**Mobile tray-handling robot: product brief**

**Who and why**
- Bakeries and food plants move full baking trays by hand all shift. They want a collaborative robot arm on a mobile cart, with a tray gripper, that staff can roll to another line.

**The work**
- Tray: 580 x 780 mm, 2 mm sheet, 2.5 kg. One 580 mm edge is flat; the other three edges are turned down 6 mm.
- Load: eight portions of 0.49 kg, so 6.4 kg in all. The tray stays level.
- Hand over trays at about 900 mm above the floor, with the tray's middle up to 1.5 m from the arm's base axis.
- Every joint turns at 100°/s or more.

**The cart**
- At most 210 kg complete.
- At most 1,250 mm long and 750 mm wide, arm aside.
- Must neither roll nor tip while the arm works.

**Safety and surroundings**
- Works beside staff: ISO 10218, ISO/TS 15066, IEC 60204-1.
- Holds the tray if power fails.
- Wiped down wet every day: IP54.
- No loose cable along the arm.

**Must fit**
- Tool flange: ISO 9409-1-50-4-M6.
- Arm foot: four M8 screws and two 8 mm pins on a 170 mm circle, so the arm also fits customers' pedestals.
- Supply: 230 V by a standard appliance lead, rated 615 W.

**Business**
- 50 machines a year.
- Premium product: uptime and cleaning matter more than price, but no tooling that this volume can't repay.
- We have the usual special-machine workshop for machining, sheet metal, welding, wiring and assembly. Suppliers offer castings, forgings, extrusions, mouldings, printed plastics, gears, springs, rubber parts, circuit boards and coatings.

**Design reasoning**

## A light tray with a long lever

The full tray weighs 6.41 kg, or 63 N. Its middle lies 558 mm beyond the tool flange, so it loads the flange with 35 N m. The gripper, estimated at 3.4 kg, raises that to about 40 N m. At the brief's 1.5 m the tray alone asks 6.41 × 9.81 × 1.5 = 94 N m of the shoulder. With gripper and arm I estimate 225 N m, still to be measured.

The lever, more than the weight, decides the gripper, the joints and the cart's stance.

## Choices sized at the brief's limits

| Question | Option | Result |
|---|---|---|
| Hold the tray | Two jaws at its edge | 63 N × 348 mm ÷ 30 mm = 730 N, or 365 N a jaw; a 700 N actuator on my lever gives 324 N. Rejected |
| | Two tines beneath, jaws against sliding | 24 N at each tip, 14 MPa in the tine. Chosen |
| Stand the cart | Braked swivel castors | A wheel can trail 62 mm inward: 185 × 9.81 × 0.171 = 310 N m against tipping, only 30 above the arm's 280. Rejected |
| | Castors with lowered feet | 185 × 9.81 × 0.233 = 423 N m. Chosen |
| Place the arm | Middle of the cabinet | Loses 302 mm of reach ahead and the control box's room. Rejected |
| | Column at the front, legs ahead of it | Front feet stand 281 mm ahead of the arm's axis. Chosen |
| Gear the joints | Planetary, with 3 arcmin of play | 1.3 mm at the tray's middle from one joint. Rejected |
| | Strain wave, 100:1 | Little play, short, and room for a hollow shaft. Chosen |

## Six joints from one layout

Axes 2 and 3 are 612.7 mm apart, axes 3 and 4 571.6 mm. The wrist needs about 825 mm of horizontal reach for the 1.5 m target; the links give 1,184 mm. The column puts the foot at 780 mm and the shoulder at 961 mm, close to the 900 mm handover.

Every joint has the same order of pieces: output flange, crossed roller bearing, gear, motor, brake, two encoders with the board between them, cap. Three sizes cover all six.

| Axis | Full tray, estimate | Long-life rating | Held for good | Peak | Brake slips from |
|---|---|---|---|---|---|
| Shoulder | 225 N m | 178 | 280 | 330 | 345 |
| Elbow | up to 125 N m | 87 | 140 | 150 | 170 |
| Wrist 1 | 51 N m | 52 | 54 | 56 | 74 |

Base and wrist 2 turn about upright axes here and see acceleration only. Wrist 3 sees the tray's 17 mm offset, about 1 N m. The large motor's 4.6 N m × 100 × 0.72 gives the 330 N m peak. At 2,000 rpm the large joints turn at 120°/s; the others reach 180°/s at 3,000 rpm.

The base bearing takes 280 N m of tilt on a 99 mm roller circle, a couple of about 2.8 kN. The upper arm tube, 110 x 3 mm, sees 280 N m ÷ 26,300 mm³ = 11 MPa. The forearm, 86 x 2 mm, sees 13 MPa at 140 N m. Welded 6061 yields at about 105 MPa, so both hold a steady load; the welds' fatigue, the tines' included, is still to be worked out.

## Holding on without power

A solenoid pin drops between six spokes on the motor shaft. The star that carries the spokes is held by friction, so a sudden stop slips it before it hurts the gear: 0.35 × 325 N × (13.8 + 16.6 mm) × 100 = about 345 N m at a large joint. At a friction of 0.45 it is 445, against the gear's momentary limit of 840. The price is some free travel. One spoke pitch is 60° at the motor and 0.6° at the joint, or up to 16 mm at 1.5 m.

## A gripper that carries from below

Each tine is a 15 x 25 x 2 mm box section. Its tip pad takes 24 N, 498 mm ahead of the deck's front edge, and the tine itself bends 1.3 mm. With the deck and tray I expect the far edge to sag about 10 mm.

The jaws close at no more than 250 N × 31 ÷ 58 = 134 N at the pad's heel, and clamp harder only once the gap is under 4 mm. A stop bar sets the tray's depth, and a probe confirms that it is there.

## Materials and processes for 50 a year

| Pieces | Material | Process and what it asks |
|---|---|---|
| Joint housings, elbow bend | Aluminium A356 | Sand-cast; barrel and bend walls of 4.5 to 5 mm, seats machined |
| Flanges, gear cases, collars, foot | Aluminium 6061-T6 | Turned, then drilled; the foot's pockets and pin slot are milled |
| Output hubs | Aluminium 7075-T6 | Turned; threads cut straight into them |
| Rotor shafts | Steel C45 | Turned; journals ground, hardened under the brake |
| Brake stars | Stainless 420 | Laser-cut, hardened |
| Caps | PA12 | Powder-printed; 300 a year in three sizes repay no mould |
| Cart frame, column, cabinet | Stainless 304 | Sawn or laser-cut, folded, welded, passivated |
| Gripper plates | Aluminium 5052-H32 | Laser-cut, welded, anodised |
| Tray pads | Phenolic laminate | Milled; those under the tray have ramps that lead it in |

Gears, motors, bearings, encoders, solenoids, clamp actuators, castors and the control box are bought.

## Power and data through the joints

Two 2.5 mm² leads and one signal cable run through each hollow shaft. Side by side they measure 9.0 mm, in a 10 mm sleeve. They end in plugs under each cap, so one joint can be changed without rewiring the arm. The arm cable drops through the foot and column to the control box.

## Building and servicing it

The cart is welded first, then fitted with castors and electrics. Each joint is built and run in on the bench. The arm goes together from the foot outward: spigot into socket, a ring of radial screws, and a rubber band over them. Leads are plugged in next, then the caps go on, the gripper is bolted to the flange, and its sensors are fitted last.

For service the far panel hangs on two studs while its six screws come out; two nuts on the studs then free all but its earth lead. The clear opening is 532 x 341 mm; the control box passes it end-on at 450 x 271 mm.

## Verdict on the brief

| Target | Verdict |
|---|---|
| 6.4 kg, level, at 1.5 m and 900 mm | Shoulder and elbow: met for holding and slow placing, by estimate. Wrist 1: not shown, as 51 of 54 N m is too close for an estimate; weigh the gripper, and lighten it if need be. Wrist 1 must also cancel the 10 mm of sag. Shoulder and elbow exceed their long-life ratings; gear life to be worked out over the cycle and tested, with larger gears if it falls short |
| 100°/s | Met by rating, 120°/s at the slowest. With the tray straight ahead wrist 1 has only 5 N m left to accelerate; cycle to be tested |
| 210 kg | Met by estimate, 185 kg |
| Rolled by staff | Not shown: the model has no push handle. One must be added and the push measured |
| 1,250 x 750 mm | Met: 1,126 mm over the swinging pedals, about 675 mm over wheels turned sideways |
| No rolling or tipping | Met at rest: wheels hang 6 mm clear, and 423 − 280 leaves 143 N m sideways. A switch at each foot must keep the arm off until all four are down. Emergency stops and power cuts to be tested: a shoulder brake catching in motion can pass on 445 N m, more than the 423. The tilt must be worked out, and the feet set wider or the speed cut if one lifts |
| Hold the tray without power | Met at rest, after a drop of up to about 35 mm if shoulder, elbow and wrist 1 each fall a full spoke pitch; moving stops to be tested |
| Work beside staff, standards | Missed at full speed: 100°/s at 1.5 m is 2.6 m/s, too fast to hit anyone under ISO/TS 15066. Unless a closed guard on the interlock socket keeps staff out, the controller must hold a safe speed, found by contact tests, at the cost of cycle time. The rest to be tested |
| IP54 | To be tested; seams, caps and panels are sealed and vents filtered, but the cabinet's 8 mm drain is open and needs a filter insert. The inlet is IP54 only with its locking cord; the buyer must say if that may replace a standard lead |
| No loose cable along the arm | Met; a full turn's twist in the leads needs a life test |
| Tool flange and foot patterns | Met: four M6 and a 6 mm pin on 50 mm, round a 31.5 mm recess; four M8 and two 8 mm pins on 170 mm |
| 230 V, 615 W | Missed by the sum. The arm's 13 A at 48 V is already 624 W if it lasts, and speeding up takes 30 A. The controller must hold the average under 12.8 A, less what losses and the 24 V loads take, which may slow the cycle; to be tested |
| Premium, 50 a year | Not costed; tooling includes casting patterns, jigs and moulds for three made-to-order lip seals, whose payback must be worked out. Uptime and cleaning need a trial in a bakery |

Four more weak spots remain:
- The controller must bar a full tray from the last stretch straight ahead, where the shoulder would pass 280 N m.
- The force sensor measures only to 10 N m but carries about 40. If it breaks, the tray falls, so a solid aluminium disc of its size must replace it. Motor currents, which already sense contact under a tray, must then do so with the gripper empty too.
- The cart's stop button is on one side only; the pendant has the other. That can be out of reach, so the opposite wall needs a button too.
- The pads need food-contact approval.

The model that follows doesn't have these changes yet. Every one named above, the controller's limits included, must be in place before a machine is released.

design.py (build123d, millimetres) builds the pieces and their assembly, and ends with product, the parts list, where each made piece names the folder of its shop programs. Its other words: bodies: what moves as one, the first standing still; joins: how the copies of a body hold; joints: a tree, each at 0 in the pose drawn; loops: pins that close a linkage; couples: gears, screws, belts and cables; rolls: how it runs on the floor; cables: drawn only; order: each copy with the way it comes from, and how far; show: about six seconds of the product at work; along: threaded on before the wire is fixed; yearly: how many are made in a year; spec: the ratings, loads, sizes and flows of such a product; drives: what moves each axis; tools: tool points with their payload. Part 1 of 5:

FILE: design.py
"""Tray-handling cobot: a six-axis arm with a two-clamp tray gripper, on a stainless cart."""
import math
from dataclasses import dataclass
from typing import NamedTuple

from build123d import *


# ---------------------------------------------------------------- axes and pose
SHOULDER_HEIGHT = 180.7  # foot's underside to axis 2
UPPER_ARM = 612.7  # axis 2 to axis 3
FOREARM = 571.6  # axis 3 to axis 4
UPPER_ARM_OFFSET = 176  # upper arm's centre line beside axis 1
FOREARM_STEP = 137  # the forearm steps back so far
WRIST_OFFSET = 174.2  # axis 5 beside axis 1
WRIST_DROP = 119.9  # axis 4 to axis 6
FLANGE_REACH = 116.6  # axis 5 to the tool flange's face
BASE_TURN, SHOULDER_LEAN, ELBOW_BEND = 13.6, 16.6, 94.9  # degrees; the wrists keep the tray level and square to the cart
TRAY_GRAMS, SCHNITZEL_GRAMS = 2490, 490

# ---------------------------------------------------------------- fits and screws
EDGE, EDGE_BREAK = 0.4, 0.3  # lead-in on turned corners; on the cut edges of large sheets and tubes
PILOT_PLAY, SPIGOT_PLAY = 0.08, 0.12  # off a pilot's diameter; off a spigot's, which its radial screws centre
FIT, CARTRIDGE_PLAY, LEAD_IN = 0.02, 0.3, 0.8  # h6 in H7, on all that centres a gear; round what only passes the gear's bore; at the mouths of a housing's seats
GLUE_GAP = 0.05  # on a bonded seat's diameter
LIP_GRIP = 0.3  # a free sealing lip reaches so far into what it runs on
PITCH = {2: 0.4, 3: 0.5, 4: 0.7, 5: 0.8, 6: 1, 8: 1.25, 10: 1.5}
CLEARANCE = {3: 3.4, 4: 4.5, 5: 5.5, 6: 6.6, 8: 9, 10: 11}
CAP_HEAD = {2: 3.8, 3: 5.5, 4: 7, 5: 8.5, 6: 10, 8: 13}
HEX_KEY = {2: 1.5, 3: 2.5, 4: 3, 5: 4, 6: 5, 8: 6}
SMALL_KEY = {2: 1.3, 3: 2, 4: 2.5, 5: 3, 6: 4, 8: 5}  # button and countersunk heads
LENGTHS = (6, 8, 10, 12, 16, 20, 25, 30, 35, 40, 45, 50, 55, 60)
SUNK_HEAD = 2.24  # a countersunk head, in thread diameters


def screw_length(m, grip):
    """The shortest stock screw that reaches 1.5 diameters into its thread."""
    return next(n for n in LENGTHS if n >= grip + 1.5 * m - 0.01)


# ---------------------------------------------------------------- joints
# A joint's frame: z runs from the housing's output face to the cap, x along the side branch.
SEAM = 1  # gap between a housing and the link that it turns
BAND_WALL = 1.5
BAND_PROUD = 0.3
BAND_GRIP = 1.8  # a rubber ring's bore is so much under its seat
BLEND = 4  # between barrel and branch
RIM_RELIEF = 1.2  # the cutter's run-out inside a housing's rim
SOCKET_STEP = 4  # the ledge that an output flange stops on
RIM_SINK = 0.5  # radial screw heads lie so far under the band
RIM_WIDTH = 9  # an output flange's tapped rim
CAP_WALL, CAP_LIP, CAP_LIP_HEIGHT, CAP_TILT = 2.5, 1.2, 4, 7
CAP_BOSS, CAP_POCKET, CAP_SCREW_REACH = 7.6, 6.4, 6
CAP_WASHER = (3.1, 6, 0.5)  # it seals a cap screw's pocket
SEAM_CORD, SEAM_CHAMFER = 1.5, 2  # an O-ring is squeezed into the corner of each seam's socket
SEAM_RING_Z = 0.4 * SEAM_CORD  # its middle, above the socket's floor
GASKET, GASKET_SEATED = 2, 1.35  # foam
FRONT_BEARING, REAR_BEARING, TUBE_BEARING = (25, 37, 7), (30, 37, 4), (15, 21, 4)  # 6805, 6706 and 6702
FRONT_SETBACK = 3  # the front bearing, behind the gear's rigid ring
JOURNAL, REAR_JOURNAL, SHAFT_SHOULDERS = 25.01, 30.01, (28.5, 32)  # rotor shaft, its journals k5
SHAFT_END, SHAFT_BORE, BRAKE_SEAT, BRAKE_FLATS = 20, 16, 25, 23  # its gear end, and its brake end with two flats
DOG, DOG_HOLE, DOG_SCREW, DOG_DROP = (2, 1.5), 2.3, 6, 2.4  # two M3 dog-point screws drive the wave generator
WAVE_SINK, SPACER_BORE = 0.3, 25.1  # the wave generator's face lies so far inside the rigid ring's; the bore of the spacer that it seats on
V_RING = (14.2, 21, 4.2)  # V-14A, stretched: bore, outside, fitted width
WAVE_HUB, WAVE_HUB_HEIGHT, WAVE_HUB_FLOOR = 30, 6, 1  # the hub's floor is the V-ring's counterface
WAVE_WASHER = (33.6, 36.8, 0.5, 1.6)  # it bears on the rear bearing's outer ring alone
GEAR_PILOT, CASE_PIN = 1.5, (3, 10)  # the height of the rigid ring's two pilots; the pin that clocks the gear in its housing
TUBE_OD, TUBE_ENDS, TUBE_FLAT, TUBE_BORE, TUBE_SEAT, SLEEVE_BORE = TUBE_BEARING[0] - 0.01, 14, 0.5, 11, 8, 10  # the cable tube
REAR_WALL, WALL_HUB = 7, 44
# Brake, encoders and board are the same in all joints; heights are above the housing's rear wall
CLUTCH_Z, LINING = 0.6, 0.5  # the shaft's shoulder; a dry friction lining is bonded to each face of the star
STAR_Z, STAR_THICK, STAR_DISC, STAR_TIP, STAR_SPOKES, STAR_SPOKE = CLUTCH_Z + LINING, 1.5, 43, 55, 6, 5
WASHER_Z, BRAKE_WASHER, CLUTCH_BORE = STAR_Z + STAR_THICK + LINING, 1, BRAKE_SEAT + 0.3  # keyed to the shaft, so that the star slips under it and not under the spring's rim
SPRING_OD, SPRING_BORE, SPRING_HEIGHT = 40, 25.4, 0.9  # its height as fitted
SPRING_Z = WASHER_Z + BRAKE_WASHER
CLIP_Z, CLIP_THICK, CLIP_GROOVE, CLIP_SLOT = SPRING_Z + SPRING_HEIGHT, 1.2, 23.9, 1.3
ENCODER_THICK, ENCODER_GAP, MOTOR_RING, OUTPUT_RING, RING_SCREW = 4, 0.4, 34, 29, (2, 6)
BOARD_Z, BOARD_THICK, BOARD_OD, BOARD_BORE, BOARD_FLAT = 12, 1.6, 78, 17, 33.5
POST_CIRCLE, POST_ANGLES, UPPER_POST, POST_STUD = 66, (90, 210, 330), 8, 6
PLATE_Z, PLATE_THICK, PLATE_OD, PLATE_BORE, PLATE_FLAT = BOARD_Z + BOARD_THICK + UPPER_POST, 1.5, 62, 24, 29.3
SOLENOID_RADIUS, SOLENOID_ANGLE, SOLENOID_OD, SOLENOID_LENGTH, SOLENOID_NOSE, BRAKE_PIN, BRAKE_STROKE = 24.5, 150, 10, 12, (6, 0.75), 4, 3
GUIDE_Z, GUIDE_THICK, GUIDE_NOSE, GUIDE_SCREWS, GUIDE_EAR, PIN_LIFT = 3, 5, 4, (32.5, 6), 4, 0.8  # the solenoid's seat; screws: out along its middle, and to each side
READER_RADIUS, READER_ANGLE, READER = 13.5, 180, (7, 10, 2)
LEAD_ANGLE, LEAD_INNER, LEAD_PADS, LEAD_FLAT, MOTOR_PADS, LEAD_HOLE = 262, 25.5, 30.5, 36, 5, 2.2
SINK, SINK_HEIGHT, SINK_SCREWS = (18.5, 36, 36), 9.5, (30.5, 13.5)  # the bridge's heat sink, along the motor leads' radius: from, to, width; its screws: out, and to each side
SINK_RELIEF, SINK_NOTCH, SINK_PAD = (STAR_TIP + 2, 5.5), (27.5, 16), 28  # over the brake: diameter, height; round the leads: from, width; the thermal pad's length
BUS_PADS, SIGNAL_PADS, SIGNAL_HOLE = 11, 2, 0.7  # between a bus socket's two power pins, and between its four signal pins
PLUGS = {"Bus": (18, 5.6, 6, 13.1, 11.1), "Motor": (17, 5.6, 6, 10.5, 8.5), "Brake": (6, 4, 4.5, 7, 5.8), "Signal": (11, 4, 4.5, 7, 5.8),
         "Thermistor": (5, 3.5, 4, 6, 5)}  # length, width; height of socket, plug and leads
PLUG_WALL = 0.8
SOCKETS = {"tube": ("Bus", 25, 60), "branch": ("Bus", 19.5, 0), "motor": ("Motor", LEAD_PADS, LEAD_ANGLE), "brake": ("Brake", 28.5, 110),
           "winding": ("Thermistor", 33, 230)}  # on a drive board: kind, radius, angle
TIES, TIE = {"tube": 16.5, "branch": 26.2}, (2.5, 1, 9.4, 3.2)  # each bus lead is tied to the end plate at this radius; the tie's width, thickness, and the room in it
MOTOR_RING_Z, MOTOR_RING_TOP = CLIP_Z + CLIP_THICK, BOARD_Z - READER[2] - ENCODER_GAP  # it stops on the circlip; its set screw, lightly tightened and locked, bears on one of the shaft's flats
MOTOR_RING_MIDDLE = (MOTOR_RING_Z + MOTOR_RING_TOP) / 2
OUTPUT_RING_Z = BOARD_Z + BOARD_THICK + READER[2] + ENCODER_GAP  # on the cable tube's shoulder
SHAFT_TOP, TUBE_END = MOTOR_RING_TOP + 0.2, OUTPUT_RING_Z + ENCODER_THICK + 0.3
FLATS_Z, TUBE_FLAT_Z = WASHER_Z - 0.3, OUTPUT_RING_Z + 0.5  # where the shaft's flats and the tube's begin


@dataclass(frozen=True)
class Joint:
    """One joint size. Everything from the socket on is inside the housing."""
    name: str
    od: float
    branch_z: float  # output face to the branch's axis
    reach: float  # joint axis to the branch's face
    band: float
    rim_slope: float  # of the housing's cap end
    cap_top: float  # on the axis, beyond the branch's axis
    cap_round: float
    cap_circle: float
    cap_angles: tuple
    socket: float
    wall: float
    tube_wall: float  # round gear and motor
    rim_screws: tuple  # thread, length, count
    recess: float
    ring_screws: tuple  # thread, circle, count
    roller: tuple  # crossed roller bearing: bore, outside, width, rollers' circle, roller
    seal: tuple  # bore, outside, width
    web: float  # output flange's floor
    hub_shoulder: float
    flange_screws: tuple  # thread, circle, count
    gear: tuple  # rigid ring: outside, width; teeth's circle; cup's depth; the ring's pilots
    gear_screws: tuple
    boss: tuple  # the cup's: outside, bore, height; clamp ring's thickness
    cup_screws: tuple
    wall_plate: float
    stator: tuple  # outside, stack, over the windings, bore, bare rim, slots
    rotor: tuple  # bore, poles
    lead_hole: float
    spring: tuple  # the disc spring's thickness, free height and fitted force, which set the brake's slip torque
    wire: float  # motor leads
    rated: float
    peak: float
    speed: float

    r = property(lambda j: j.od / 2)
    sleeve = property(lambda j: j.od + 2 * (BAND_PROUD - BAND_WALL))  # the branch, under its band
    ring_z = property(lambda j: 0.5 + j.ring_screws[0])  # the bearing ring's screw heads seat here
    roller_z = property(lambda j: j.ring_z + j.ring_screws[0] - 0.5 * (j.ring_screws[0] > 3))
    roller_top = property(lambda j: j.roller_z + j.roller[2])
    case_z = property(lambda j: j.roller_top + j.ring_screws[0] - 0.5)  # the gear case's flange seats here
    hub_z = property(lambda j: j.roller_z + 2.2)
    cup_z = property(lambda j: j.roller_top + j.hub_shoulder)
    gear_z = property(lambda j: j.cup_z + j.gear[3])
    gear_top = property(lambda j: j.gear_z + j.gear[1])
    wall_top = property(lambda j: j.gear_top + j.wall_plate)
    front_z = property(lambda j: j.gear_top + FRONT_SETBACK)  # front bearing
    coil_z = property(lambda j: j.wall_top + j.gear_screws[0] + 1)
    stack_z = property(lambda j: j.coil_z + (j.stator[2] - j.stator[1]) / 2)
    stack_top = property(lambda j: j.stack_z + j.stator[1])
    chamber_top = property(lambda j: j.coil_z + j.stator[2] + 1)
    floor = property(lambda j: j.chamber_top + REAR_WALL)  # the rear wall's outer face
    trough_z = property(lambda j: j.case_z + 4 * j.ring_screws[0] + 2)
    rim_z = property(lambda j: j.branch_z + j.r + 3 - j.r * math.tan(math.radians(j.rim_slope)))  # on the axis
    ring_screw = property(lambda j: screw_length(j.ring_screws[0], j.case_z - j.ring_z))
    gear_screw = property(lambda j: screw_length(j.gear_screws[0], j.wall_top - j.gear_z))
    cup_screw = property(lambda j: screw_length(j.cup_screws[0], j.boss[2] + j.boss[3]))
    flange_screw = property(lambda j: screw_length(j.flange_screws[0], j.hub_z + j.web))


LARGE = Joint("Large", od=150, branch_z=81, reach=UPPER_ARM_OFFSET - 81 - SEAM, band=15, rim_slope=18, cap_top=83, cap_round=10, cap_circle=130, cap_angles=(30, 90, 150, 210, 270, 330),
              socket=135, wall=5, tube_wall=5, rim_screws=(5, 16, 12), recess=141, ring_screws=(5, 131, 12), roller=(80, 120, 16, 99, 6.1), seal=(90, 110, 7), web=6, hub_shoulder=4,
              flange_screws=(6, 66, 8), gear=(110, 14, 81.3, 23.8, 85), gear_screws=(5, 100, 16), boss=(54, 26, 5, 4), cup_screws=(8, 40, 8), wall_plate=5,
              stator=(100, 28, 40, 75, 2.5, 24), rotor=(62, 28), lead_hole=20, spring=(0.7, 1.65, 325), wire=2.4, rated=178, peak=330, speed=120)
MEDIUM = Joint("Medium", od=118, branch_z=66, reach=79, band=11, rim_slope=22, cap_top=67, cap_round=11, cap_circle=100, cap_angles=(45, 135, 225, 315),
               socket=105, wall=4.5, tube_wall=4.5, rim_screws=(4, 12, 10), recess=110, ring_screws=(4, 100, 8), roller=(60, 90, 13, 74.2, 4.9), seal=(68, 82, 5), web=5, hub_shoulder=3,
               flange_screws=(5, 48, 8), gear=(85, 10, 63.5, 21.8, 67), gear_screws=(4, 75, 16), boss=(41, 20, 4, 3), cup_screws=(6, 30, 8), wall_plate=4,
               stator=(85, 18, 29, 63, 2.2, 18), rotor=(51, 20), lead_hole=14, spring=(0.6, 1.4, 160), wire=2, rated=87, peak=150, speed=180)
SMALL = Joint("Small", od=90, branch_z=59, reach=WRIST_DROP - 59 - SEAM, band=11, rim_slope=21, cap_top=56, cap_round=8, cap_circle=72.6, cap_angles=(60, 180, 300),
              socket=79, wall=4.5, tube_wall=6.5, rim_screws=(4, 12, 8), recess=84, ring_screws=(3, 77, 8), roller=(40, 65, 10, 52, 3.8), seal=(46, 58, 4), web=4, hub_shoulder=2.5,
              flange_screws=(4, 32, 8), gear=(70, 7.5, 50.8, 21.3, 54), gear_screws=(3, 62, 12), boss=(33, 16, 3.5, 2.5), cup_screws=(5, 24, 8), wall_plate=4,
              stator=(70, 10, 20, 51, 2, 18), rotor=(40, 20), lead_hole=8, spring=(0.5, 1.2, 70), wire=1.4, rated=52, peak=56, speed=180)
SIZES = (LARGE, MEDIUM, SMALL)
# A star's linings slip on the shaft's shoulder (radius 13.8) and under its washer (16.6). At their dry friction of 0.35 to 0.45 the brakes hold 345 to 445, 170 to 220 and 74 to 96 N m
# at the joint, the gears' losses not counted: more than the drives' peaks, and well under the gears' momentary limits of 840, 370 and 190.
RATIO = 100
WRIST_2_REACH = WRIST_OFFSET - (UPPER_ARM_OFFSET - FOREARM_STEP) - SMALL.branch_z - SEAM  # its branch is the longer one

# ---------------------------------------------------------------- foot, links, tool flange
FOOT_OD, FOOT_RIM, FOOT_HEIGHT, FOOT_TURN = 190, 14, SHOULDER_HEIGHT - LARGE.branch_z - SEAM, -7.5
FOOT_CIRCLE, FOOT_NOTCH, FOOT_NOTCH_FLARE, FOOT_PIN = 170, 8.5, 42, 8  # four M8 and two 8 pins on the 170 circle
FOOT_PIN_HOLE, FOOT_PIN_SLOT, FOOT_PIN_DEPTH = FOOT_PIN + 0.03, 10, 10  # one pin in a hole, the other in a slot
FOOT_HOLLOW, FOOT_WEB_Z, FOOT_WEB, FOOT_LOBE, FOOT_LOBE_CIRCLE, FOOT_LOBE_DEPTH = 146, 56, 7, 36, 132, 24
FOOT_WAY, FOOT_LOBES = 25.5, (22.5, 90, 157.5, 202.5, 270, 337.5)
GLAND, ARM_CABLE = (25, 29, 28, 13), 11  # in the foot's web: thread, flats, height, tail
UPPER_TUBE, FORE_TUBE = (110, 3), (86, 2)  # outside and wall
COLLAR_LAND, COLLAR_BLEND, COLLAR_NECK, COLLAR_LAP = 2, 15, 24, 10  # the neck keeps the weld's heat from the spigot
COLLAR_SHORT, LAP_WALL = 0.3, 2  # a spigot ends so far short of its socket's floor; the wall of the lap inside the tube
COLLAR_GLAND = (2.1, 2 * SEAM_RING_Z)  # width and depth of the O-ring's room round a spigot's nose: 20 % squeeze, 70 % full
COLLARS = {"Shoulder collar": (LARGE, UPPER_TUBE, 24), "Elbow collar": (MEDIUM, UPPER_TUBE, 8),  # joint, tube, length of the flare
           "Forearm collar": (MEDIUM, FORE_TUBE, 22), "Wrist collar": (SMALL, FORE_TUBE, 6)}
UPPER_SPAN = UPPER_ARM - LARGE.reach - MEDIUM.reach
FORE_SPAN = FOREARM - MEDIUM.reach - SMALL.reach
UPPER_TUBE_LENGTH = UPPER_SPAN - COLLARS["Shoulder collar"][2] - COLLARS["Elbow collar"][2] - 2 * COLLAR_NECK
FORE_TUBE_LENGTH = FORE_SPAN - COLLARS["Forearm collar"][2] - COLLARS["Wrist collar"][2] - 2 * COLLAR_NECK
BEND_DROP, BEND_RADIUS, BEND_WALL = FOREARM_STEP - MEDIUM.branch_z - SEAM, 59, 4.5  # the elbow's cast bend
BEND_LEDGE, BEND_FILLET = 4, 2  # the thickness of each socket's floor, and the radius behind it
TOOL_LENGTH = FLANGE_REACH - SMALL.branch_z - SEAM
FLANGE_OD, FLANGE_PROUD, FLANGE_CIRCLE, FLANGE_RECESS, FLANGE_PIN = 63, 6.5, 50, (31.5, 6), 6  # ISO 9409-1-50-4-M6
TOOL_FLOOR, SENSOR, SENSOR_OUTER, SENSOR_INNER = 11, (76, 10), (3, 70, 6), (4, 42, 4)  # the force sensor and its screws
TOOL_SOCKET_Z, TOOL_SOCKET_FLAT, SOCKET_NOSE = 20, 12, 5
FLANGE_SOCKET, SENSOR_WAY = 12, 8  # the gripper's socket in the flange's recess, and the way for its lead
TOOL_BOARD, TOOL_POSTS = (68, 16, 27), (59, 60)  # outside, bore, flat; its standoffs' circle and first angle
TOOL_SOCKETS = {"bus": ("Bus", 24, 120), "side": ("Signal", 18, 0), "sensor": ("Signal", 18, 60), "flange": ("Signal", 18, 300)}

# ---------------------------------------------------------------- cart
CAB_LENGTH, CAB_WIDTH, CAB_BOTTOM, CAB_TOP, RIDGE, ROOF_FALL = 670, 570, 118, 710, 370, 20
SHEET, SHEET_BEND = 2, 3
SURROUND, SURROUND_TOP, SURROUND_SILL, PANEL_GAP = 48, 55, 59, 5
REBATE, REBATE_LAP, REBATE_LEDGE, PANEL_FIXING, CLINCH_HOLE, STUD_HOLE, SEAL_WIDTH = 3, 14, 21, 13, 6.4, 6.5, 6
LEG, LEG_OUT, LEG_VENT = (100, 30, 3, 4), 298, 4  # width, height, wall, corner
LEG_Y, LEG_TOP = CAB_WIDTH / 2 - SHEET - LEG[0] / 2, CAB_BOTTOM + LEG[1]
LEG_LENGTH, CROSS_LENGTH = LEG_OUT - LEG[2] + CAB_LENGTH - SHEET, 2 * LEG_Y - LEG[0]
BASE_PLATE = (CAB_LENGTH - 2 * SHEET, CAB_WIDTH - 2 * (SHEET + REBATE), 20)  # it carries the column and the control box
FLOOR_Z = LEG_TOP + BASE_PLATE[2]
COLUMN_X, COLUMN_OD, COLUMN_WALL, COLUMN_TOP, COLUMN_PLATE, COLUMN_RING = 33, 204, 4, 780, (20, 12, 60), 3  # plate: thickness, of it proud, cable hole
COLUMN_LENGTH = COLUMN_TOP - COLUMN_PLATE[1] - FLOOR_Z
HOOD_PLAY = 0.2  # round the column, for the weld
HOOD_NOTCH = math.sqrt((COLUMN_OD / 2 + HOOD_PLAY) ** 2 - (COLUMN_X - SHEET - SHEET_BEND) ** 2)
COLUMN_EXIT_Z, COLUMN_EXIT, GUSSET = 560, 40, (140, 300, 6)  # the arm's plug passes the exit
EXIT_WALL = COLUMN_OD / 2 - math.sqrt((COLUMN_OD / 2 - COLUMN_WALL) ** 2 - (COLUMN_EXIT / 2) ** 2)
DRAIN, DRAIN_X = 8, 205  # in the base plate
CASTOR_HEIGHT, CASTOR_PLATE, CASTOR_HOLES, WHEEL, TRAIL = 98, (96, 80, 6), (74, 58), (60, 28, 12), 62  # wheel: diameter, width, axle
CASTOR_RACE, CASTOR_STEM, CASTOR_FOOT, FORK, PEDAL = (66, 8), 20, (38, 14, 10), (3, 80), (98, 40, 22, 68, 30)  # foot: diameter, height, clearance; pedal: reach, arm, pad's length, width and rise
FOOT_STROKE = CASTOR_FOOT[2] + 6  # parked, the cart stands on its four feet, and the wheels hang 6 clear of the floor
PEDAL_PIVOT, PEDAL_KNUCKLE, PEDAL_SWING, FOOT_ROD = (56, 92), (11, 5, 4), 45, 12  # x and z; knuckle, pin, cheek
FRONT_CASTOR, REAR_CASTOR = (-248, LEG_Y), (618, CAB_WIDTH / 2 - CASTOR_PLATE[1] / 2)
BOX, BOX_X, BOX_SCREWS, BOX_LUG, RUNNER = (450, 460, 255), 369, (340, 490), (30, 2), (16, 520, 40)  # the control box on its runners
BOX_Z = FLOOR_Z + RUNNER[2]
KEEPER, KEEPER_PLAY = (12, 15, 10, 5), 0.6  # back, reach over the box's lug, nose, thickness
HATCH_TOP = 560  # the far wall's opening ends here, under a fixed strip for the controls
STOP_AT, START_AT, SWITCH_AT = (330, 640), (270, 640), (420, 630)  # x and z on that strip
VENT_AT, HANDLE_AT, PANEL_EARTH_AT, HANDLE = (150, 450), (335, 440), (500, 500), (96, 10, 36)  # x and z on the service panel; the handle's span, rod and height
INLET_AT, FAN_AT = (150, 300), (-60, 290)  # y and z on the rear wall
PORTS_AT, PORT = {"Pendant": (20, 420), "Network": (60, 420), "Interlock": (100, 420)}, 12  # M12 sockets there
EARTHS_AT = (200, 300), (120, 490), (200, 490)  # a stud each for the inlet, the control box and the service panel
CLIPS_AT, CLIP = ((160, 400), (160, 545)), (19, 1.5, 6.4, 3.2)  # they hold the leads from inlet to main switch; base, wall, and the room for the leads
STOP_HOLE, SWITCH_HOLE, SWITCH_SCREWS, INLET_CUT, INLET_SCREWS = 22.3, 10, 36, (27.5, 32), 40
FAN, FAN_SCREWS, VENT = (120, 25, 115.6, 4), 105, (100, 5, 10, 7)  # side, depth, duct, flange; slots' length, width, pitch, count
GRILLE, GRILLE_WINDOW, GRILLE_SEAT, FILTER_MAT, LOUVRES = (130, 12), (104, 84), 3, 5, 11  # a louvred filter over each set of slots
GRILLE_WALL, GRILLE_BARB = 1.5, (20, 0.6, 1.5)  # the grille snaps on to the filter's frame; a barb's length, reach and height
BOOT, BOOT_STRETCH = (8, 44, 2, 22), 1.06  # over the inlet's tabs: from, to, wall, mouth

# ---------------------------------------------------------------- gripper
# Its frame: the origin is the middle of the tool flange's face, the tray lies toward -y, z is up.
DECK, PLATE, RAIL, BAR = -33, 5, 6, 8  # the deck's upper face; the three thicknesses of plate
DECK_FRONT, DECK_BACK, BAY_BACK, WINDOW = -166, -50, -103, (24, 90, -138, -90)
BRACKET, BRACKET_TOP, BRACKET_CORNER, WING = 80, 34, 12, (100, 27, 8)  # wing: reach, height at the cheek and at its tip
BRACKET_FACING = 0.5  # milled off its back
PILOT_RING, DRIVER_WAY = (26, 5, 0.04), 9  # the bracket's pilot: bore, reach into the flange, grip; holes in the stop bar for the driver of the flange's screws
CLAMP_X, BAY, SLOT_PLAY = 150, 76, 0.2
RAIL_TOP, RAIL_BOTTOM, RAIL_BACK, STOP_BAR = -25, -55, 25, 26  # the stop bar stands higher than the jaws open
TONGUE, TONGUE_TIP, REST_PAD, REST_SCREWS = 44, -226, (40, 56, 8), 24  # under the jaws
TINE, TINE_ROOT, TINE_TIP, TINE_PLUG = (15, 25, 2, 3), -55, -700, (3, 10)  # a box section runs from under each wing, along the rail and past the tray's middle; its end plugs' head and spigot
TIP_PAD = (TINE[0], 56, PLATE + REST_PAD[2])  # on a tine's end, level with the rest pads
RAMP = (16, 7)  # length and fall of a pad's ramp
REST_SINK = 1  # its screws' heads keep clear of the tray
LEVER_BOSS, GRIP_PIN, LEVER_BUSH, PIN_GRIP = 10, 6, 8, 0.02
BUSH_GRIP, BUSH_PLAY = 0.06, 0.04  # a bush's oversize, by which its bore closes when it is pressed in; the play that is then left on its pin
KEEL = (-160, -4, 25)  # under the deck's spine: from, to, depth
PIVOT, LEVER_EYE, TRUNNION = (-113, -11), (-88, -42), (12, -42)  # y and z
JAW_Y, JAW_PAD, JAW_SCREWS = -180, (64, 18, 23), 40
CLAMP_STROKE, CLAMP_FORCE, CLOSING_FORCE = 8, 700, 250  # it closes with 135 N at the pad's heel at most, and clamps only once the gap is under 4
ACTUATOR, ACTUATOR_ROD, CLEVIS = (75, 26, 22, -30, -60), 10, (18, 14)  # width, height, back, start and end of its nose; fork's width and reach
RELEASE_AT, ACTUATOR_PLUG_AT, POST_TOP, POST, ELBOW_NOSE = (-10, -32), (7, -12), 20, (12, 15), (9, 13, 9)  # the two posts: stem and head; their noses: diameter, reach, drop
ACTUATOR_HOLES = (-20, -14), (0, -42)  # spare fixing holes in its top
EYE, EYE_Y, EYE_Z, PROBE, PROBE_Z = (36, 32, 53), -134, -7, 12, -24  # the tray sensor, and the probe that faces the tray's edge
EYE_POST, EYE_POST_Y, EYE_SCREWS = (30, 10), -125, 21  # the block that holds both
CABLE_Y, CABLE_Z, CABLE_SLOT, CABLE_GROMMET = -44, -15, 4, (8, 3.6, 11)  # a lead is laid into each cheek by a slot; its split grommet's groove, bore and flanges
ROUND_PLUGS = {"Arm plug": (23, 27, 50), "Gripper plug": (12, 17, 33), "Sensor plug": (8, 10, 24)}  # thread, outside, length
PLUG_THREAD, CONTACT_DEPTH, HARNESS = 7, 4, 3  # a socket's contacts lie so deep; the radius of the four leads in the gripper's plug
TRAY, TRAY_AT, TRAY_RIM, TRAY_CORNER = (580, 780, 2), (-17, -168), 6, 18
TRAY_Z = DECK + REST_PAD[2]
SCHNITZEL = (244, 172, 15)
SCHNITZELS = [(-147, -278, 0), (-158, -460, 2), (-163, -654, 2), (-172, -846, 4), (143, -278, 180), (135, -466, 0), (131, -657, 2), (128, -843, 0)]  # x, y, turn

UP = (Align.CENTER, Align.CENTER, Align.MIN)
DOWN = (Align.CENTER, Align.CENTER, Align.MAX)


# ================================================================ features that many pieces share
class Holes(NamedTuple):
    """A pattern of like holes. kind: "plain", "tap" or "ream"; depth is the thread's or the full diameter's."""
    mouths: tuple  # (point, direction into the metal) of each
    d: float
    depth: float
    kind: str = "plain"
    through: bool = True
    sink: float = 0  # diameter of a 90 degree countersink
    pitch: float = 0  # if not coarse

    lead = property(lambda h: h.pitch or PITCH[h.d])
    core = property(lambda h: round((h.d - h.lead) * 10 + 0.01) / 10)  # the tap drill
    drilled = property(lambda h: h.depth + 3 * h.lead)  # under a blind thread


def polar(radius, angle):
    return radius * math.cos(math.radians(angle)), radius * math.sin(math.radians(angle))


def ring(circle, count, half_step=False):
    return [polar(circle / 2, (k + 0.5 * half_step) * 360 / count) for k in range(count)]


def grid(across_x, across_y, x=0, y=0):
    return [(x + i * across_x / 2, y + k * across_y / 2) for i in (-1, 1) for k in (-1, 1)]


def axial(spots, z, way):
    return tuple(((x, y, z), (0, 0, way)) for x, y in spots)


def radial(j, radius, mouth=Location()):
    """The ring of screws under a band, round a socket whose mouth looks along its own +z."""
    return tuple((tuple((mouth * Pos(radius * x, radius * y, -j.band / 2)).position), direction(mouth, (-x, -y, 0))) for x, y in ring(2, j.rim_screws[2], True))


def direction(frame, v):
    return tuple((frame * Pos(v)).position - frame.position)


def drill(*patterns):
    """Cuts hole patterns into the part that is being built."""
    for h in patterns:
        r = h.d / 2
        side = [(0, 0.5), (h.sink / 2, 0.5), (h.sink / 2, 0), (r, r - h.sink / 2)] if h.sink else [(0, 0.5), (r, 0.5)]
        side += [(r, -h.depth)]
        if h.kind == "tap" and not h.through:
            side += [(h.core / 2, -h.depth), (h.core / 2, -h.drilled)]
        side += [(0, side[-1][1] - (0 if h.through else 0.36 * side[-1][0]))]
        tool = Solid.revolve(Face(Wire.make_polygon([(x, 0, z) for x, z in side])), 360, Axis.Z)
        with Locations(*[Plane(at, z_dir=-Vector(way)) for at, way in h.mouths]):
            add(tool, mode=Mode.SUBTRACT)


def broken(points, size=EDGE):
    """A closed profile of (radius, z) with its square outside corners chamfered."""
    points = [p for p, q in zip(points, [*points[1:], points[0]]) if math.dist(p, q) > 1e-6]
    turn = sum(p[0] * q[1] - q[0] * p[1] for p, q in zip(points, [*points[1:], points[0]]))
    out = []
    for a, b, c in zip([points[-1], *points], points, [*points[1:], points[0]]):
        before, after = math.dist(a, b), math.dist(b, c)
        u, v = [(q - p) / before for p, q in zip(a, b)], [(q - p) / after for p, q in zip(b, c)]
        if b[0] > 0 and math.copysign(1, turn) * (u[0] * v[1] - u[1] * v[0]) > 0.9:
            cut = min(size, 0.3 * before, 0.3 * after)
            out += [(b[0] - cut * u[0], b[1] - cut * u[1]), (b[0] + cut * v[0], b[1] + cut * v[1])]
        else:
            out.append(b)
    return out


def spin(profile, mode=Mode.ADD):
    """Revolves a profile of (radius, z) about z, in the part that is being built."""
    revolve(Face(Wire.make_polygon([(r, 0, z) for r, z in profile])), axis=Axis.Z, mode=mode)


def annulus(bore, od, z0, z1):
    return [(bore / 2, z0), (od / 2, z0), (od / 2, z1), (bore / 2, z1)]


def turned(profile, *patterns):
    with BuildPart() as piece:
        spin(profile)
        drill(*patterns)
    return piece.part


def plate(outline, thickness, *patterns):
    with BuildPart() as piece:
        extrude(outline, amount=thickness, dir=(0, 0, 1))
        drill(*patterns)
    return piece.part


def socket_screws(j, mouth):
    m = j.rim_screws[0]
    return Holes(radial(j, j.sleeve / 2, mouth), CLEARANCE[m], (j.sleeve - j.socket) / 2 + 0.5, sink=SUNK_HEAD * m + 2 * RIM_SINK)


def spigot_threads(j, mouth):
    return Holes(radial(j, (j.socket - PILOT_PLAY) / 2, mouth), j.rim_screws[0], RIM_WIDTH + 0.3, "tap")


# ================================================================ joint housings and caps
def rim_plane(j, lift=0):
    """The housing's cap end: it falls away from the branch."""
    return Plane((0, 0, j.rim_z + lift), z_dir=direction(Rot(0, -j.rim_slope, 0), (0, 0, 1)))


def branch_mouth(j, reach):
    return Plane((reach, 0, j.branch_z), x_dir=(0, 0, 1), z_dir=(1, 0, 0)).location


def cap_spots(j):
    return [polar(j.cap_circle / 2, a) for a in j.cap_angles]


def post_spots():
    return [polar(POST_CIRCLE / 2, a) for a in POST_ANGLES]


def guide_spots():
    out, side = GUIDE_SCREWS
    return [(out, -side), (out, side)]


def sink_spots():
    out, side = SINK_SCREWS
    return [(out, -side), (out, side)]


def housing_skin(j, reach, bottom, top):
    """Barrel and side branch, blended."""
    with BuildPart() as skin:
        with Locations((0, 0, bottom)):
            Cylinder(j.r, top - bottom, rotation=(0, 0, 180), align=UP)
        with Locations(branch_mouth(j, 0)):
            Cylinder(j.sleeve / 2, reach, rotation=(0, 0, 180), align=UP)
        fillet([e for e in skin.edges() if e.geom_type not in (GeomType.LINE, GeomType.CIRCLE)], BLEND)
    return skin.part


def housing_hollow(j):
    """The room in the T-shaped shell, round the tube that holds gear and motor; it runs on past the cap's end and the branch."""
    gear_tube, motor_tube = j.gear[0] / 2 + j.tube_wall, j.stator[0] / 2 + j.tube_wall
    with BuildPart() as hollow:
        with Locations((0, 0, j.trough_z)):
            Cylinder(j.r - j.wall, 2 * j.od, align=UP)
        with Locations(branch_mouth(j, j.r / 4)):
            Cylinder(j.socket / 2 - SOCKET_STEP, 1.5 * j.od, align=UP)
        spin([(0, 1), (j.r - 1, 1), (j.r - 1, j.trough_z - 2), (gear_tube, j.trough_z + 4), (gear_tube, j.coil_z + 4), (motor_tube, j.coil_z + 10), (motor_tube, j.floor), (0, j.floor)], Mode.SUBTRACT)
        if motor_tube < j.cap_circle / 2:
            with BuildSketch(Plane.XY.offset(j.trough_z - 1)):  # ribs tie the motor tube to the shell and take the cap's screws
                inner, outer = motor_tube - 6, j.r - 3.5
                with PolarLocations((inner + outer) / 2, len(j.cap_angles), j.cap_angles[0]):
                    RectangleRounded(outer - inner, 10, 2)
            extrude(amount=j.floor - j.trough_z + 1, mode=Mode.SUBTRACT)
        with BuildPart():  # what stands above the rim keeps clear of it
            spin(annulus(2 * (j.r - j.wall - RIM_RELIEF), 2 * (j.r - j.wall), j.branch_z, j.floor + 1))
            split(bisect_by=rim_plane(j), keep=Keep.TOP)
    return hollow.part


def housing_bores(j):
    """(diameter, depth from the output face): gear case, gear, stator, windings, rear bearing, shaft."""
    return [(j.recess, j.case_z), (j.gear[0], j.coil_z), (j.stator[0] + GLUE_GAP * (j.stator[0] < j.gear[0]), j.stack_top), (j.stator[0] - 2.4, j.chamber_top),
            (REAR_BEARING[1] + 0.02, j.chamber_top + REAR_BEARING[2] + WAVE_WASHER[3]), (REAR_BEARING[0] + 1.5, j.floor + 1)]


def housing_lead_ins(j):
    """The chamfer at the mouth of each of those bores."""
    return [EDGE, LEAD_IN, LEAD_IN * (j.stator[0] < j.gear[0]), 0, LEAD_IN, 0]


def case_pin_spot(j):
    return polar(j.ring_screws[1] / 2, 180)


def housing_holes(j, reach):
    m, circle, count = j.ring_screws
    swung = [tuple((Rot(0, 0, angle) * Pos(spot)).position)[:2] for angle, spots in ((SOLENOID_ANGLE, guide_spots()), (LEAD_ANGLE, sink_spots())) for spot in spots]
    posts = axial(post_spots() + swung, j.floor, -1)
    return {"ring": Holes(axial(ring(circle, count, True), j.case_z, 1), m, j.ring_screw - (j.case_z - j.ring_z) + 1, "tap", False),
            "pin": Holes(axial([case_pin_spot(j)], j.case_z, 1), CASE_PIN[0] - FIT, CASE_PIN[1] / 2 + 1, "ream", False),
            "posts": Holes(posts, 3, REAR_WALL + 0.3, "tap") if j is not SMALL else Holes(posts, 3, REAR_WALL + 1.5, "tap", False),
            "cap": Holes(axial(cap_spots(j), j.floor, -1), 3, CAP_SCREW_REACH + 1, "tap", False),
            "leads": Holes(axial([polar(LEAD_INNER + j.lead_hole / 2, LEAD_ANGLE)], j.floor, -1), j.lead_hole, REAR_WALL + 0.3),
            "rim": socket_screws(j, branch_mouth(j, reach))}


def socket_room(j):
    """The bore that takes an output flange or a collar, with its lead-in; the mouth is at z = 0."""
    r = j.socket / 2
    return turned([(0, -j.band), (r, -j.band), (r, -EDGE), (r + EDGE, 0), (0, 0)])


def make_housing(j, reach):
    steps, z = [(0, 0)], 0
    for (d, depth), lead in zip(housing_bores(j), housing_lead_ins(j)):
        steps += [(d / 2 + lead, z), (d / 2, z + lead), (d / 2, depth)]
        z = depth
    with BuildPart() as housing:
        add(housing_skin(j, reach, 0, 2 * j.branch_z + j.r))
        split(bisect_by=rim_plane(j), keep=Keep.BOTTOM)
        Cylinder(j.r - j.wall, j.floor, rotation=(0, 0, 90), align=UP)  # on the low side the motor tube stands above the rim
        add(housing_hollow(j), mode=Mode.SUBTRACT)
        spin([p for p, q in zip(steps, [*steps[1:], None]) if p != q] + [(0, z)], Mode.SUBTRACT)
        with Locations(branch_mouth(j, reach)):
            add(socket_room(j), mode=Mode.SUBTRACT)
        drill(*housing_holes(j, reach).values())
    return housing.part


def cap_screws(j):
    """(x, y, length) of each: the longest stock screw whose head stays in its pocket."""
    top = lambda x: j.branch_z + j.cap_top + x * math.tan(math.radians(CAP_TILT))
    return [(x, y, max(n for n in LENGTHS if j.floor + n - CAP_SCREW_REACH + 5 <= top(x))) for x, y in cap_spots(j)]


def cap_dome(j, inset):
    """The cap's outside, or what lies so far inside it; the crown leans like the rim, but less."""
    crown = Plane((0, 0, j.branch_z + j.cap_top - inset), z_dir=direction(Rot(0, -CAP_TILT, 0), (0, 0, 1)))
    with BuildPart() as dome:
        Cylinder(j.r - inset, 2 * j.od, align=UP)
        split(bisect_by=crown, keep=Keep.BOTTOM)
        fillet(dome.faces().sort_by(Axis.Z)[-1].edges(), j.cap_round - inset)
    return dome.part


def make_cap(j):
    with BuildPart() as cap:
        Cylinder(j.r + CAP_LIP, 2 * j.od, align=UP)
        split(bisect_by=rim_plane(j, GASKET_SEATED + CAP_LIP_HEIGHT), keep=Keep.BOTTOM)
        fillet(cap.faces().sort_by(Axis.Z)[-1].edges(), CAP_LIP - 0.2)
        add(cap_dome(j, 0))
        split(bisect_by=rim_plane(j, GASKET_SEATED), keep=Keep.TOP)
        add(cap_dome(j, CAP_WALL), mode=Mode.SUBTRACT)
        for x, y, length in cap_screws(j):
            seat = j.floor + length - CAP_SCREW_REACH - CAP_WASHER[2]
            with BuildPart():  # a boss down to the housing, thicker round the screw's pocket
                with Locations((x, y, j.floor)):
                    Cylinder(CAP_BOSS / 2, j.od, align=UP)
                with Locations((x, y, seat - 2)):
                    Cylinder(CAP_POCKET / 2 + 1.5, j.od, align=UP)
                add(cap_dome(j, 1), mode=Mode.INTERSECT)
            with Locations((x, y, seat)):
                Cylinder(CAP_POCKET / 2, j.od, align=UP, mode=Mode.SUBTRACT)
                Cylinder(CLEARANCE[3] / 2, j.od, mode=Mode.SUBTRACT)
    return cap.part


def make_cap_gasket(j):
    stretch = 1 / math.cos(math.radians(j.rim_slope))
    with BuildPart() as gasket:
        with BuildSketch():
            Ellipse((j.r - 0.1) * stretch, j.r - 0.1)
            Ellipse((j.r - 3.2) * stretch, j.r - 3.2, mode=Mode.SUBTRACT)
        extrude(amount=GASKET)
    return gasket.part


def make_cap_washer():
    bore, od, thick = CAP_WASHER
    return turned(annulus(bore, od, -thick, 0))


def make_seam_ring(j):
    with BuildPart() as cord:
        Torus((j.socket - SEAM_CORD) / 2, SEAM_CORD / 2)
    return cord.part


def make_seam_band(j):
    return turned(annulus(j.sleeve - BAND_GRIP, j.sleeve + 2 * BAND_WALL, -j.band, 0))


def make_slide_ring(j):
    return turned(annulus(j.socket + 0.3, j.sleeve - 0.3, 0, SEAM - 0.2))


# ================================================================ gear cartridge
def output_flange_profile(j):
    rim, neck, pilot, bottom = (j.socket - SPIGOT_PLAY) / 2, j.seal[0] / 2, (j.roller[0] - FIT) / 2, -SEAM - j.band
    return broken([(rim - RIM_WIDTH, bottom), (rim - SEAM_CHAMFER, bottom), (rim, bottom + SEAM_CHAMFER), (rim, 0), (neck, 0), (neck, j.roller_z), (pilot, j.roller_z), (pilot, j.hub_z - 0.2),
                   (SHAFT_BORE / 2, j.hub_z - 0.2), (SHAFT_BORE / 2, -j.web), (rim - RIM_WIDTH, -j.web)])


def output_flange_holes(j):
    m, circle, count = j.flange_screws
    return [Holes(axial(ring(circle, count, True), j.hub_z - 0.2, -1), CLEARANCE[m], j.hub_z - 0.2 + j.web), spigot_threads(j, Pos(0, 0, -SEAM))]


def make_output_flange(j):
    return turned(output_flange_profile(j), *output_flange_holes(j))


def bearing_ring_profile(j):
    m, circle, _ = j.ring_screws
    hub, seat, outer = (circle - CAP_HEAD[m]) / 2 - 0.8, j.seal[1] / 2, j.recess / 2 - 0.1
    return broken([(seat, 0.5), (hub, 0.5), (hub, j.ring_z), (outer, j.ring_z), (outer, j.roller_z), (seat - 1.5, j.roller_z), (seat - 1.5, 1 + j.seal[2]), (seat, 1 + j.seal[2])])


def bearing_ring_holes(j):
    m, circle, count = j.ring_screws
    return [Holes(axial(ring(circle, count, True), j.ring_z, 1), CLEARANCE[m], j.roller_z - j.ring_z)]


def make_bearing_ring(j):
    return turned(bearing_ring_profile(j), *bearing_ring_holes(j))


def gear_case_profile(j):
    seat, relief, cup, bottom = (j.roller[1] + FIT) / 2, j.roller[3] / 2 + 3, j.gear[4] / 2, j.roller_z + 0.2  # the bearing stands proud, to be clamped
    return broken([(seat, bottom), (j.recess / 2 - 0.1, bottom), (j.recess / 2 - 0.1, j.case_z), ((j.gear[0] - CARTRIDGE_PLAY) / 2, j.case_z), ((j.gear[0] - CARTRIDGE_PLAY) / 2, j.gear_z),
                   (cup, j.gear_z), (cup, j.roller_top + 1 + relief - cup), (relief, j.roller_top + 1), (relief, j.roller_top), (seat, j.roller_top)])


def gear_case_holes(j):
    (m, circle, count), (n, gear_circle, gear_count) = j.ring_screws, j.gear_screws
    return [Holes(axial(ring(circle, count, True), j.roller_z + 0.2, 1), CLEARANCE[m], j.case_z - j.roller_z - 0.2),
            Holes(axial(ring(gear_circle, gear_count), j.gear_z, -1), n, j.gear_screw - (j.wall_top - j.gear_z) + 1, "tap", False),
            Holes(axial([case_pin_spot(j)], j.roller_z + 0.2, 1), CASE_PIN[0] + 0.2, j.case_z - j.roller_z - 0.2)]


def make_gear_case(j):
    return turned(gear_case_profile(j), *gear_case_holes(j))


def output_hub_profile(j):
    seat, pilot, tube, top = (j.roller[0] - FIT) / 2, (j.boss[1] - FIT) / 2, (TUBE_ENDS + FIT) / 2, j.cup_z + 3
    return broken([(TUBE_BORE / 2, j.hub_z), (seat, j.hub_z), (seat, j.roller_top), (j.seal[0] / 2, j.roller_top), (j.seal[0] / 2, j.cup_z), (pilot, j.cup_z), (pilot, top),
                   (tube, top), (tube, j.cup_z - TUBE_SEAT), (TUBE_BORE / 2, j.cup_z - TUBE_SEAT)])


def output_hub_holes(j):
    return [Holes(axial(ring(circle, count, half), j.hub_z, 1), m, j.cup_z - j.hub_z, "tap") for (m, circle, count), half in ((j.cup_screws, False), (j.flange_screws, True))]


def make_output_hub(j):
    return turned(output_hub_profile(j), *output_hub_holes(j))


def cable_tube_profile(j, od=TUBE_OD):
    bore, end, bottom, low, high, top = TUBE_BORE / 2, TUBE_ENDS / 2, j.cup_z - TUBE_SEAT, j.cup_z + 3.5, j.floor + OUTPUT_RING_Z, j.floor + TUBE_END
    return broken([(bore, bottom), (end, bottom), (end, low), (od / 2, low), (od / 2, high), (end, high), (end, top), (bore, top)])


def make_cable_tube(j):
    with BuildPart() as tube:
        spin(cable_tube_profile(j))
        with Locations((TUBE_FLAT - TUBE_ENDS / 2, 0, j.floor + TUBE_FLAT_Z)):  # for the encoder ring's set screw
            Box(TUBE_OD, TUBE_OD, 2 * ENCODER_THICK, align=(Align.MAX, Align.CENTER, Align.MIN), mode=Mode.SUBTRACT)
    return tube.part


def cup_clamp_holes(j):
    m, circle, count = j.cup_screws
    return [Holes(axial(ring(circle, count), j.boss[3], -1), CLEARANCE[m], j.boss[3])]


def make_cup_clamp(j):
    with BuildPart() as clamp:
        Cylinder(j.boss[0] / 2 + 1, j.boss[3], align=UP)
        Hole(TUBE_OD / 2 + 0.25)
        drill(*cup_clamp_holes(j))
    return clamp.part


def bearing_wall_profile(j):
    outer, relief, seat, top = (j.gear[0] - CARTRIDGE_PLAY) / 2, j.gear[4] / 2, (FRONT_BEARING[1] + FIT) / 2, j.front_z + FRONT_BEARING[2]
    return broken([(relief, j.gear_top), (outer, j.gear_top), (outer, j.wall_top), (WALL_HUB / 2, j.wall_top), (WALL_HUB / 2, top), (seat, top), (seat, j.front_z),
                   (seat - 2, j.front_z), (seat - 2, j.gear_top + GEAR_PILOT + 0.2), (relief, j.gear_top + GEAR_PILOT + 0.2)])


def bearing_wall_holes(j):
    m, circle, count = j.gear_screws
    return [Holes(axial(ring(circle, count), j.gear_top, 1), CLEARANCE[m], j.wall_plate)]


def make_bearing_wall(j):
    return turned(bearing_wall_profile(j), *bearing_wall_holes(j))

def rotor_shaft_profile(j, grooved=True, stock=0):
    end, journal, rear, brake, seat = (SHAFT_END - FIT) / 2, JOURNAL / 2 + stock, REAR_JOURNAL / 2 + stock, (BRAKE_SEAT - FIT) / 2, (j.rotor[0] - 0.03) / 2
    (front_shoulder, rear_shoulder), bore, nest = [d / 2 for d in SHAFT_SHOULDERS], SHAFT_BORE / 2, (TUBE_BEARING[1] + FIT) / 2
    bottom, top, magnets, slot = j.gear_z - 2 * DOG_DROP, j.floor + SHAFT_TOP, j.stack_top + 2, j.floor + CLIP_Z + CLIP_THICK - CLIP_SLOT
    collar, nest_z = magnets - min(j.stator[1], 16), top - TUBE_BEARING[2]
    groove = [(brake, slot), (CLIP_GROOVE / 2, slot), (CLIP_GROOVE / 2, slot + CLIP_SLOT), (brake, slot + CLIP_SLOT)]
    plain = broken([(bore, bottom), (end, bottom), (end, j.gear_top), (journal, j.gear_top), (journal, j.front_z + FRONT_BEARING[2]),
                    (front_shoulder, j.front_z + FRONT_BEARING[2]), (front_shoulder, collar), (seat, collar), (seat, magnets), (seat + 2, magnets), (seat + 2, magnets + 2),
                    (rear_shoulder, magnets + 2), (rear_shoulder, j.chamber_top), (rear, j.chamber_top), (rear, j.floor + CLUTCH_Z), (brake, j.floor + CLUTCH_Z), (brake, top),
                    (nest, top), (nest, nest_z), (nest - 1.2, nest_z), (nest - 1.2, nest_z - 1), (bore, nest_z - 1)], 0.3)
    at = plain.index((brake, j.floor + CLUTCH_Z)) + 1
    return plain[:at] + groove * grooved + plain[at:]


def dog_mouths(j, d):
    return tuple(((side * d / 2, 0, j.gear_z - DOG_DROP), (-side, 0, 0)) for side in (-1, 1))


def rotor_shaft_holes(j):
    return [Holes(dog_mouths(j, SHAFT_END), DOG_HOLE, (SHAFT_END - SHAFT_BORE) / 2 + 0.3)]


def make_rotor_shaft(j):
    with BuildPart() as shaft:
        spin(rotor_shaft_profile(j))
        with Locations((0, 0, j.floor + FLATS_Z)):  # they drive the brake washer
            with PolarLocations(BRAKE_FLATS / 2, 2):
                Box(BRAKE_SEAT, BRAKE_SEAT, SHAFT_TOP, align=(Align.MIN, Align.CENTER, Align.MIN), mode=Mode.SUBTRACT)
        drill(*rotor_shaft_holes(j))
    return shaft.part


def bearing_spacer_profile():
    return broken(annulus(SPACER_BORE, SHAFT_SHOULDERS[0], 0, WAVE_SINK + FRONT_SETBACK), 0.3)


def make_bearing_spacer():  # with it the wave generator holds the front bearing's inner ring against the shaft's shoulder, so that bearing takes the gear's thrust both ways
    return turned(bearing_spacer_profile())


# ================================================================ brake, board and end plate
def make_brake_star():
    with BuildPart() as star:
        with BuildSketch() as outline:
            Circle(STAR_DISC / 2)
            with PolarLocations(0, STAR_SPOKES // 2):
                RectangleRounded(STAR_TIP, STAR_SPOKE, 1)
            fillet([v for v in outline.vertices() if abs(math.hypot(v.X, v.Y) - STAR_DISC / 2) < 0.01 and abs(v.Y) > 0.01], 1)
            Circle(CLUTCH_BORE / 2, mode=Mode.SUBTRACT)
        extrude(amount=STAR_THICK)
    return star.part


def make_brake_lining():
    return turned(annulus(CLUTCH_BORE, SPRING_OD, 0, LINING))


def make_brake_washer():
    with BuildSketch() as washer:
        Circle(SPRING_OD / 2)
        with BuildSketch(mode=Mode.SUBTRACT):
            Circle(CLUTCH_BORE / 2)
            Rectangle(BRAKE_FLATS + 0.2, SPRING_OD, mode=Mode.INTERSECT)
    return plate(washer.sketch, BRAKE_WASHER)


def guide_seat():
    """What lies on the housing, beyond the star's spokes."""
    out, side = GUIDE_SCREWS
    with BuildSketch() as seat:
        with Locations((out, 0)):
            SlotCenterToCenter(2 * side, 2 * GUIDE_EAR, rotation=90)
    return seat.sketch


def brake_guide_holes():
    return [Holes(axial(guide_spots(), GUIDE_THICK, -1), CLEARANCE[3], GUIDE_THICK, sink=SUNK_HEAD * 3), Holes(axial([(SOLENOID_RADIUS, 0)], GUIDE_THICK, -1), SOLENOID_NOSE[0], GUIDE_THICK, "tap", pitch=SOLENOID_NOSE[1])]


def make_brake_guide():  # the solenoid's nose is screwed into it, so the pin runs in one bore, and a spoke's blow goes straight to the housing
    with BuildSketch() as guide:
        add(guide_seat())
        with Locations((SOLENOID_RADIUS - GUIDE_NOSE, 0)):
            RectangleRounded(GUIDE_SCREWS[0] - SOLENOID_RADIUS + GUIDE_NOSE, 2 * GUIDE_SCREWS[1] - 2, 3, align=(Align.MIN, Align.CENTER))
    return plate(guide.sketch, GUIDE_THICK, *brake_guide_holes())


def make_brake_spacer():
    return plate(guide_seat(), GUIDE_Z, Holes(axial(guide_spots(), GUIDE_Z, -1), CLEARANCE[3], GUIDE_Z))


def heat_sink_outline():
    (near, far, width), (notch, gap) = SINK, SINK_NOTCH
    with BuildSketch() as outline:
        with Locations((near, 0)):
            Rectangle(far - near, width, align=(Align.MIN, Align.CENTER))
        with Locations((notch, 0)):
            Rectangle(far, gap, align=(Align.MIN, Align.CENTER), mode=Mode.SUBTRACT)
        fillet(outline.vertices(), 1.5)
    return outline.sketch


def heat_sink_holes():
    return [Holes(axial(sink_spots(), SINK_HEIGHT, -1), CLEARANCE[3], SINK_HEIGHT, sink=SUNK_HEAD * 3)]


def make_heat_sink():  # its feet are bedded in thermal paste; with its pad it leads the bridge's 6.5 W into the housing at about 3 K a watt
    with BuildPart() as sink:
        extrude(heat_sink_outline(), amount=SINK_HEIGHT, dir=(0, 0, 1))
        Cylinder(SINK_RELIEF[0] / 2, SINK_RELIEF[1], align=UP, mode=Mode.SUBTRACT)
        drill(*heat_sink_holes())
    return sink.part


def make_thermal_pad():  # it fills the gap up to the board, round the low-side transistors
    with BuildSketch() as pad:
        with Locations((SINK[0], 0)):
            Rectangle(SINK_NOTCH[0] - SINK[0], SINK_PAD, align=(Align.MIN, Align.CENTER))
    return plate(pad.sketch, BOARD_Z - SINK_HEIGHT)


def socket_frame(socket):
    """On its board: x points outward, and the contacts stand in a row along y."""
    _, radius, angle = socket
    return Rot(0, 0, angle) * Pos(radius, 0)


def socket_spots(socket, spots):
    return [tuple((socket_frame(socket) * Pos(spot)).position)[:2] for spot in spots]


def motor_pads():
    return socket_spots(SOCKETS["motor"], [(0, k * MOTOR_PADS) for k in (-1, 0, 1)])


def bus_pads(socket):
    """The two power pins, and the four signal pins."""
    return socket_spots(socket, [(0, -BUS_PADS / 2), (0, BUS_PADS / 2)]), socket_spots(socket, grid(SIGNAL_PADS, SIGNAL_PADS))


def bus_holes(socket):
    return list(zip((LEAD_HOLE, SIGNAL_HOLE), bus_pads(socket)))


def make_drive_board():
    with BuildPart() as board:
        with BuildSketch():
            Circle(BOARD_OD / 2)
            with Locations(Pos(BOARD_FLAT, 0), Rot(0, 0, LEAD_ANGLE) * Pos(LEAD_FLAT, 0)):  # the leads pass here, to the branch and from the motor
                Rectangle(BOARD_OD, BOARD_OD, align=(Align.MIN, Align.CENTER), mode=Mode.SUBTRACT)
            with Locations(*cap_spots(SMALL)):
                Circle(CAP_BOSS / 2 + 1, mode=Mode.SUBTRACT)
            Circle(BOARD_BORE / 2, mode=Mode.SUBTRACT)
            with Locations(polar(SOLENOID_RADIUS, SOLENOID_ANGLE)):
                Circle(SOLENOID_OD / 2 + 0.75, mode=Mode.SUBTRACT)
            for d, spots in ((3.2, post_spots()), (LEAD_HOLE, motor_pads()), *bus_holes(SOCKETS["tube"]), *bus_holes(SOCKETS["branch"])):
                with Locations(*spots):
                    Circle(d / 2, mode=Mode.SUBTRACT)
        extrude(amount=BOARD_THICK)
    return board.part


def tie_frame(name):
    return Rot(0, 0, SOCKETS[name][2]) * Pos(TIES[name], 0)


def make_end_plate():
    width, thick, room, _ = TIE
    with BuildPart() as plate:
        with BuildSketch():
            Circle(PLATE_OD / 2)
            with Locations((PLATE_FLAT, 0)):  # the leads to the branch bend down here
                Rectangle(PLATE_OD, PLATE_OD, align=(Align.MIN, Align.CENTER), mode=Mode.SUBTRACT)
            with Locations(*post_spots()):
                Circle(4.5)
            Circle(PLATE_BORE / 2, mode=Mode.SUBTRACT)
            for name, outward in (("tube", 10), ("branch", 0), ("motor", 10)):  # the plugs go in through these
                length, across = PLUGS[SOCKETS[name][0]][:2]
                with Locations(socket_frame(SOCKETS[name]) * Pos(outward / 2, 0)):
                    RectangleRounded(across + 1.6 + outward, length + 1.6, 1, mode=Mode.SUBTRACT)
            with Locations(*[tie_frame(name) * Pos(0, side * (room + thick + 0.6) / 2) for name in TIES for side in (-1, 1)]):
                Rectangle(width + 0.6, thick + 0.6, mode=Mode.SUBTRACT)
            for radius in (17, 22):  # slots let the board's heat through
                with BuildLine():
                    slot = CenterArc((0, 0), radius, 228, 84)
                SlotArc(slot, 2.4, mode=Mode.SUBTRACT)
            with Locations(*post_spots()):
                Circle(CLEARANCE[3] / 2, mode=Mode.SUBTRACT)
        extrude(amount=PLATE_THICK)
    return plate.part


def plug_nose(kind, play=0):
    """One corner is cut off, so it goes in one way only."""
    length, width = PLUGS[kind][:2]
    with BuildSketch() as nose:
        Rectangle(width - 2 * PLUG_WALL - play, length - 2 * PLUG_WALL - play)
        chamfer(nose.vertices().group_by(Axis.Y)[-1].sort_by(Axis.X)[-1], 1.2)
    return nose.sketch


def make_socket(kind):
    length, width, height = PLUGS[kind][:3]
    with BuildPart() as socket:
        Box(width, length, height, align=UP)
        with BuildSketch(Plane.XY.offset(2 * PLUG_WALL)):
            add(plug_nose(kind))
        extrude(amount=height, mode=Mode.SUBTRACT)
    return socket.part


def make_plug(kind):
    length, width, seat, top, _ = PLUGS[kind]
    with BuildPart() as plug:
        with BuildSketch(Plane.XY.offset(seat)):
            RectangleRounded(width, length, 0.6)
        extrude(amount=top - seat)
        with BuildSketch(Plane.XY.offset(seat)):
            add(plug_nose(kind, 0.04))
        extrude(amount=2 * PLUG_WALL + 0.2 - seat)
    return plug.part


def make_cable_tie():  # round the leads and a strip of the end plate, whose underside is z = 0
    width, thick, room, leads = TIE
    with BuildPart() as tie:
        with BuildSketch(Plane.YZ):
            with Locations((0, (PLATE_THICK + leads) / 2)):
                RectangleRounded(room + 2 * thick, PLATE_THICK + leads + 2 * thick, thick)
                Rectangle(room, PLATE_THICK + leads, mode=Mode.SUBTRACT)
        extrude(amount=width / 2, both=True)
        with Locations((0, room / 2, PLATE_THICK + 0.2)):
            Box(width + 2, 4, 3.5, align=(Align.CENTER, Align.MIN, Align.MIN))
    return tie.part


# ================================================================ bought parts of a joint
def make_roller_ring(j, outer):
    bore, od, width, circle, roller = j.roller
    p, h, z0, z1 = circle / 2, 0.7 * roller, j.roller_z, j.roller_top
    mid = z0 + width / 2
    if outer:
        return turned([(p + 0.25, z0), (od / 2 - 0.5, z0), (od / 2, z0 + 0.5), (od / 2, z1 - 0.5), (od / 2 - 0.5, z1), (p + 0.25, z1), (p + 0.25, mid + h), (p + 0.25 + h, mid), (p + 0.25, mid - h)])
    return turned([(bore / 2 + 0.5, z0), (p - 0.25, z0), (p - 0.25, mid - h), (p, mid - h), (p + h, mid), (p, mid + h), (p - 0.25, mid + h), (p - 0.25, z1),  # the rollers are drawn as one ridge
                   (bore / 2 + 0.5, z1), (bore / 2, z1 - 0.5), (bore / 2, z0 + 0.5)])


def make_ball_ring(size, outer):
    bore, od, width = size
    race, ball = bore / 2 + 0.16 * (od - bore) + 0.05 * outer, width / 6 + 0.05 * outer  # the balls are drawn as one ridge
    side = od / 2 if outer else bore / 2
    return turned(broken([(side, 0), (race, 0), (race, width / 2 - ball), (race + ball, width / 2), (race, width / 2 + ball), (race, width), (side, width)], 0.3))


def make_cable_sleeve(j):
    return turned(annulus(SLEEVE_BORE, TUBE_BORE + 0.09, -j.web, j.floor + TUBE_END))
